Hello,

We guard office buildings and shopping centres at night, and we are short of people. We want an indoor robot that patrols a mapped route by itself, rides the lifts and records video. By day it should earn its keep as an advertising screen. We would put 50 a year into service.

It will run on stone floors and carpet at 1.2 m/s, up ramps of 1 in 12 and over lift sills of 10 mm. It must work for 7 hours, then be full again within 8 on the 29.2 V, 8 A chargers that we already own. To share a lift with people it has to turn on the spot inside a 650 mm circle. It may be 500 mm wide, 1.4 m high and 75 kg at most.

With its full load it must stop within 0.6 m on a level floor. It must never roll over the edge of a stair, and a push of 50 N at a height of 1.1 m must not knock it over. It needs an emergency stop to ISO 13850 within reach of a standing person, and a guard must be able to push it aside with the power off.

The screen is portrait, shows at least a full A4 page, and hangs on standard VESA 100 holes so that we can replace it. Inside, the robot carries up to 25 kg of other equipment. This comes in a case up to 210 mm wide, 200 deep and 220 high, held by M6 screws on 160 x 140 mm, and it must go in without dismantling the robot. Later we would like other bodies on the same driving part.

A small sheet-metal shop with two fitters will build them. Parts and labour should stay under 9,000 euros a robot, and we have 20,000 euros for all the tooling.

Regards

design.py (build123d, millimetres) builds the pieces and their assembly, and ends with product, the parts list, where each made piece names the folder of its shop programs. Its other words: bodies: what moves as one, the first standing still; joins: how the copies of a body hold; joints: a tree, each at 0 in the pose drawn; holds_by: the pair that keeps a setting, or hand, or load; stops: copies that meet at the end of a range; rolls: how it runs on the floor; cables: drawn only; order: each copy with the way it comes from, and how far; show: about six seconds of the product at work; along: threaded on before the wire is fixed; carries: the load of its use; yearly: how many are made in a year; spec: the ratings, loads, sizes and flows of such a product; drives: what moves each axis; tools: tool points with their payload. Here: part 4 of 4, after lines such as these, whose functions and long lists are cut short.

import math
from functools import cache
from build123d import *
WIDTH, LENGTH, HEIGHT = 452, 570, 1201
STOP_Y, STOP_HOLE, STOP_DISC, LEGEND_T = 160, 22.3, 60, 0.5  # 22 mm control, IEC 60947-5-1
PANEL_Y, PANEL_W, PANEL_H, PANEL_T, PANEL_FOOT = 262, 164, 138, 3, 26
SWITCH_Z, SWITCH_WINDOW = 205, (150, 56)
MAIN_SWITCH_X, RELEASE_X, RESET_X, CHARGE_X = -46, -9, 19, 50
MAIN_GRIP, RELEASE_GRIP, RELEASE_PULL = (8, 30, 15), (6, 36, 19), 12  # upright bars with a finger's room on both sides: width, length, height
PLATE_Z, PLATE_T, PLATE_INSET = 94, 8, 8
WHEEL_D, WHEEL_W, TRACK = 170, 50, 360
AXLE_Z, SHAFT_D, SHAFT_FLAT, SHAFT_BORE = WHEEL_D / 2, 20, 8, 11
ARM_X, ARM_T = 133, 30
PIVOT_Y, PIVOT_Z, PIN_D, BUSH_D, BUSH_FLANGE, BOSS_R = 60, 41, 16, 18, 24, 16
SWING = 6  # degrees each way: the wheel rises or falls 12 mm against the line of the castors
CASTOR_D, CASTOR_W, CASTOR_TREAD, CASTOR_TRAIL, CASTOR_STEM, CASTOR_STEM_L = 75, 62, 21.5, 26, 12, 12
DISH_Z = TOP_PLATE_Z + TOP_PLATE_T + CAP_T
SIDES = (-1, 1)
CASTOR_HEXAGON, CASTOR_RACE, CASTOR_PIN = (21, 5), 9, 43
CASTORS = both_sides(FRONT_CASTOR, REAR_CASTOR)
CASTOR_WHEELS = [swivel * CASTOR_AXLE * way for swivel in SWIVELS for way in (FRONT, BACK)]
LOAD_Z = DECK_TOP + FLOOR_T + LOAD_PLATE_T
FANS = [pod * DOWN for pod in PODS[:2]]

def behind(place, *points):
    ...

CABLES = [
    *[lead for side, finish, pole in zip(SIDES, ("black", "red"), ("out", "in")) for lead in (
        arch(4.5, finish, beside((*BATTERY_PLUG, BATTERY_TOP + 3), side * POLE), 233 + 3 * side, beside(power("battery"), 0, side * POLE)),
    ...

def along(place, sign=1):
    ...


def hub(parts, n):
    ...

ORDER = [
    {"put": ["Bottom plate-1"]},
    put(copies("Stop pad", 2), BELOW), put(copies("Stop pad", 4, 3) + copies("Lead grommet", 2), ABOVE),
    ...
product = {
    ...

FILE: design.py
    "joints": [
        # an arm is a balance that the floor sets: above 0 its wheel rises and its castor sinks
        *[{"name": f"{name} suspension", "type": "hinge", "on": "base", "moves": f"{name} arm", "at": [side * ARM_X, PIVOT_Y, PIVOT_Z], "axis": [-1, 0, 0], "range": [-SWING, SWING], "holds_by": "load"} for side, name in zip(SIDES, ("left", "right"))],
        *[{"name": f"{name} wheel", "type": "hinge", "on": f"{name} arm", "moves": f"{name} wheel", "at": [side * TRACK / 2, 0, AXLE_Z], "axis": [1, 0, 0]} for side, name in zip(SIDES, ("left", "right"))],
        *[{"name": f"swivel {n}", "type": "hinge", "on": on, "moves": f"castor {n}", "at": [x, y, PLATE_Z - CASTOR_PIN / 2], "axis": [0, 0, 1]}
          for n, (on, (x, y)) in enumerate(zip(("base", "base", "left arm", "right arm"), CASTORS), 1)],
        *[{"name": f"castor wheel {n}", "type": "hinge", "on": f"castor {(n + 1) // 2}", "moves": f"castor wheel {n}", "at": list(behind(place, (0, 0, CASTOR_W / 3))[0]), "axis": [1, 0, 0]} for n, place in enumerate(CASTOR_WHEELS, 1)],
        *[{"name": f"fan {n}", "type": "hinge", "on": "base", "moves": f"fan {n}", "at": list(behind(fan, (0, 0, 10))[0]), "axis": list(along(fan))} for n, fan in enumerate(FANS, 1)],
        # it latches, and a twist frees it; only the push is a joint
        {"name": "stop button", "type": "slide", "on": "base", "moves": "stop button", "at": [0, STOP_Y, DISH_Z + 20], "axis": [0, 0, -1], "range": [0, 5], "holds_by": ["Stop button head-1", "Stop button body-1"]},
        # a twist locks it; only the pull is a joint
        {"name": "brake release", "type": "slide", "on": "base", "moves": "brake release", "at": [RELEASE_X, PANEL_Y, SWITCH_Z], "axis": [0, 1, 0], "range": [0, RELEASE_PULL], "holds_by": ["Brake release handle-1", "Brake release body-1"]},
    ],
    "stops": [stop for n, name in enumerate(("left", "right"), 1) for stop in (
        {"joint": f"{name} suspension", "at": SWING, "between": [f"Axle cap-{n}", f"Stop pad-{n}"]}, {"joint": f"{name} suspension", "at": -SWING, "between": [f"Swing arm-{n}", f"Stop pad-{n + 2}"]})],
    "rolls": {"along": [0, -1, 0], "wheels": [["left wheel", "Hub motor tyre-1"], ["right wheel", "Hub motor tyre-2"], *[[f"castor wheel {n}", f"Castor wheel-{n}"] for n in range(1, 9)]]},
    # 1.2 m/s on 170 mm wheels is 810 degrees a second
    "drives": [{"joint": f"{name} wheel", "by": hub(["stator", "rotor"], n), "rated": 7, "peak": 15, "speed": 810, "brake": True} for n, name in enumerate(("left", "right"), 1)],
    "tools": [{"on": "Load plate-1", "at": [0, 0, LOAD_Z], "payload_kg": 25}],
    "carries": [{"on": ["Load plate-1"], "newtons": 245}],
    "cables": CABLES,
    "order": ORDER,
    "show": [
        {"light": True, "seconds": 0.5},
        {"move": {"roll": 700}, "seconds": 2},
        {"move": {f"swivel {n}": 180 for n in range(1, 5)}, "seconds": 1},
        {"move": {"roll": 0}, "seconds": 2.4},
        {"move": {"stop button": 5}, "seconds": 0.4},
    ],
    "spec": {"size": [WIDTH, LENGTH, HEIGHT], "grams": 72000, "volts": 25.6, "watts": 103, "run_hours": 7, "mates": [["Display bracket-1", "VESA 100"]]},
}
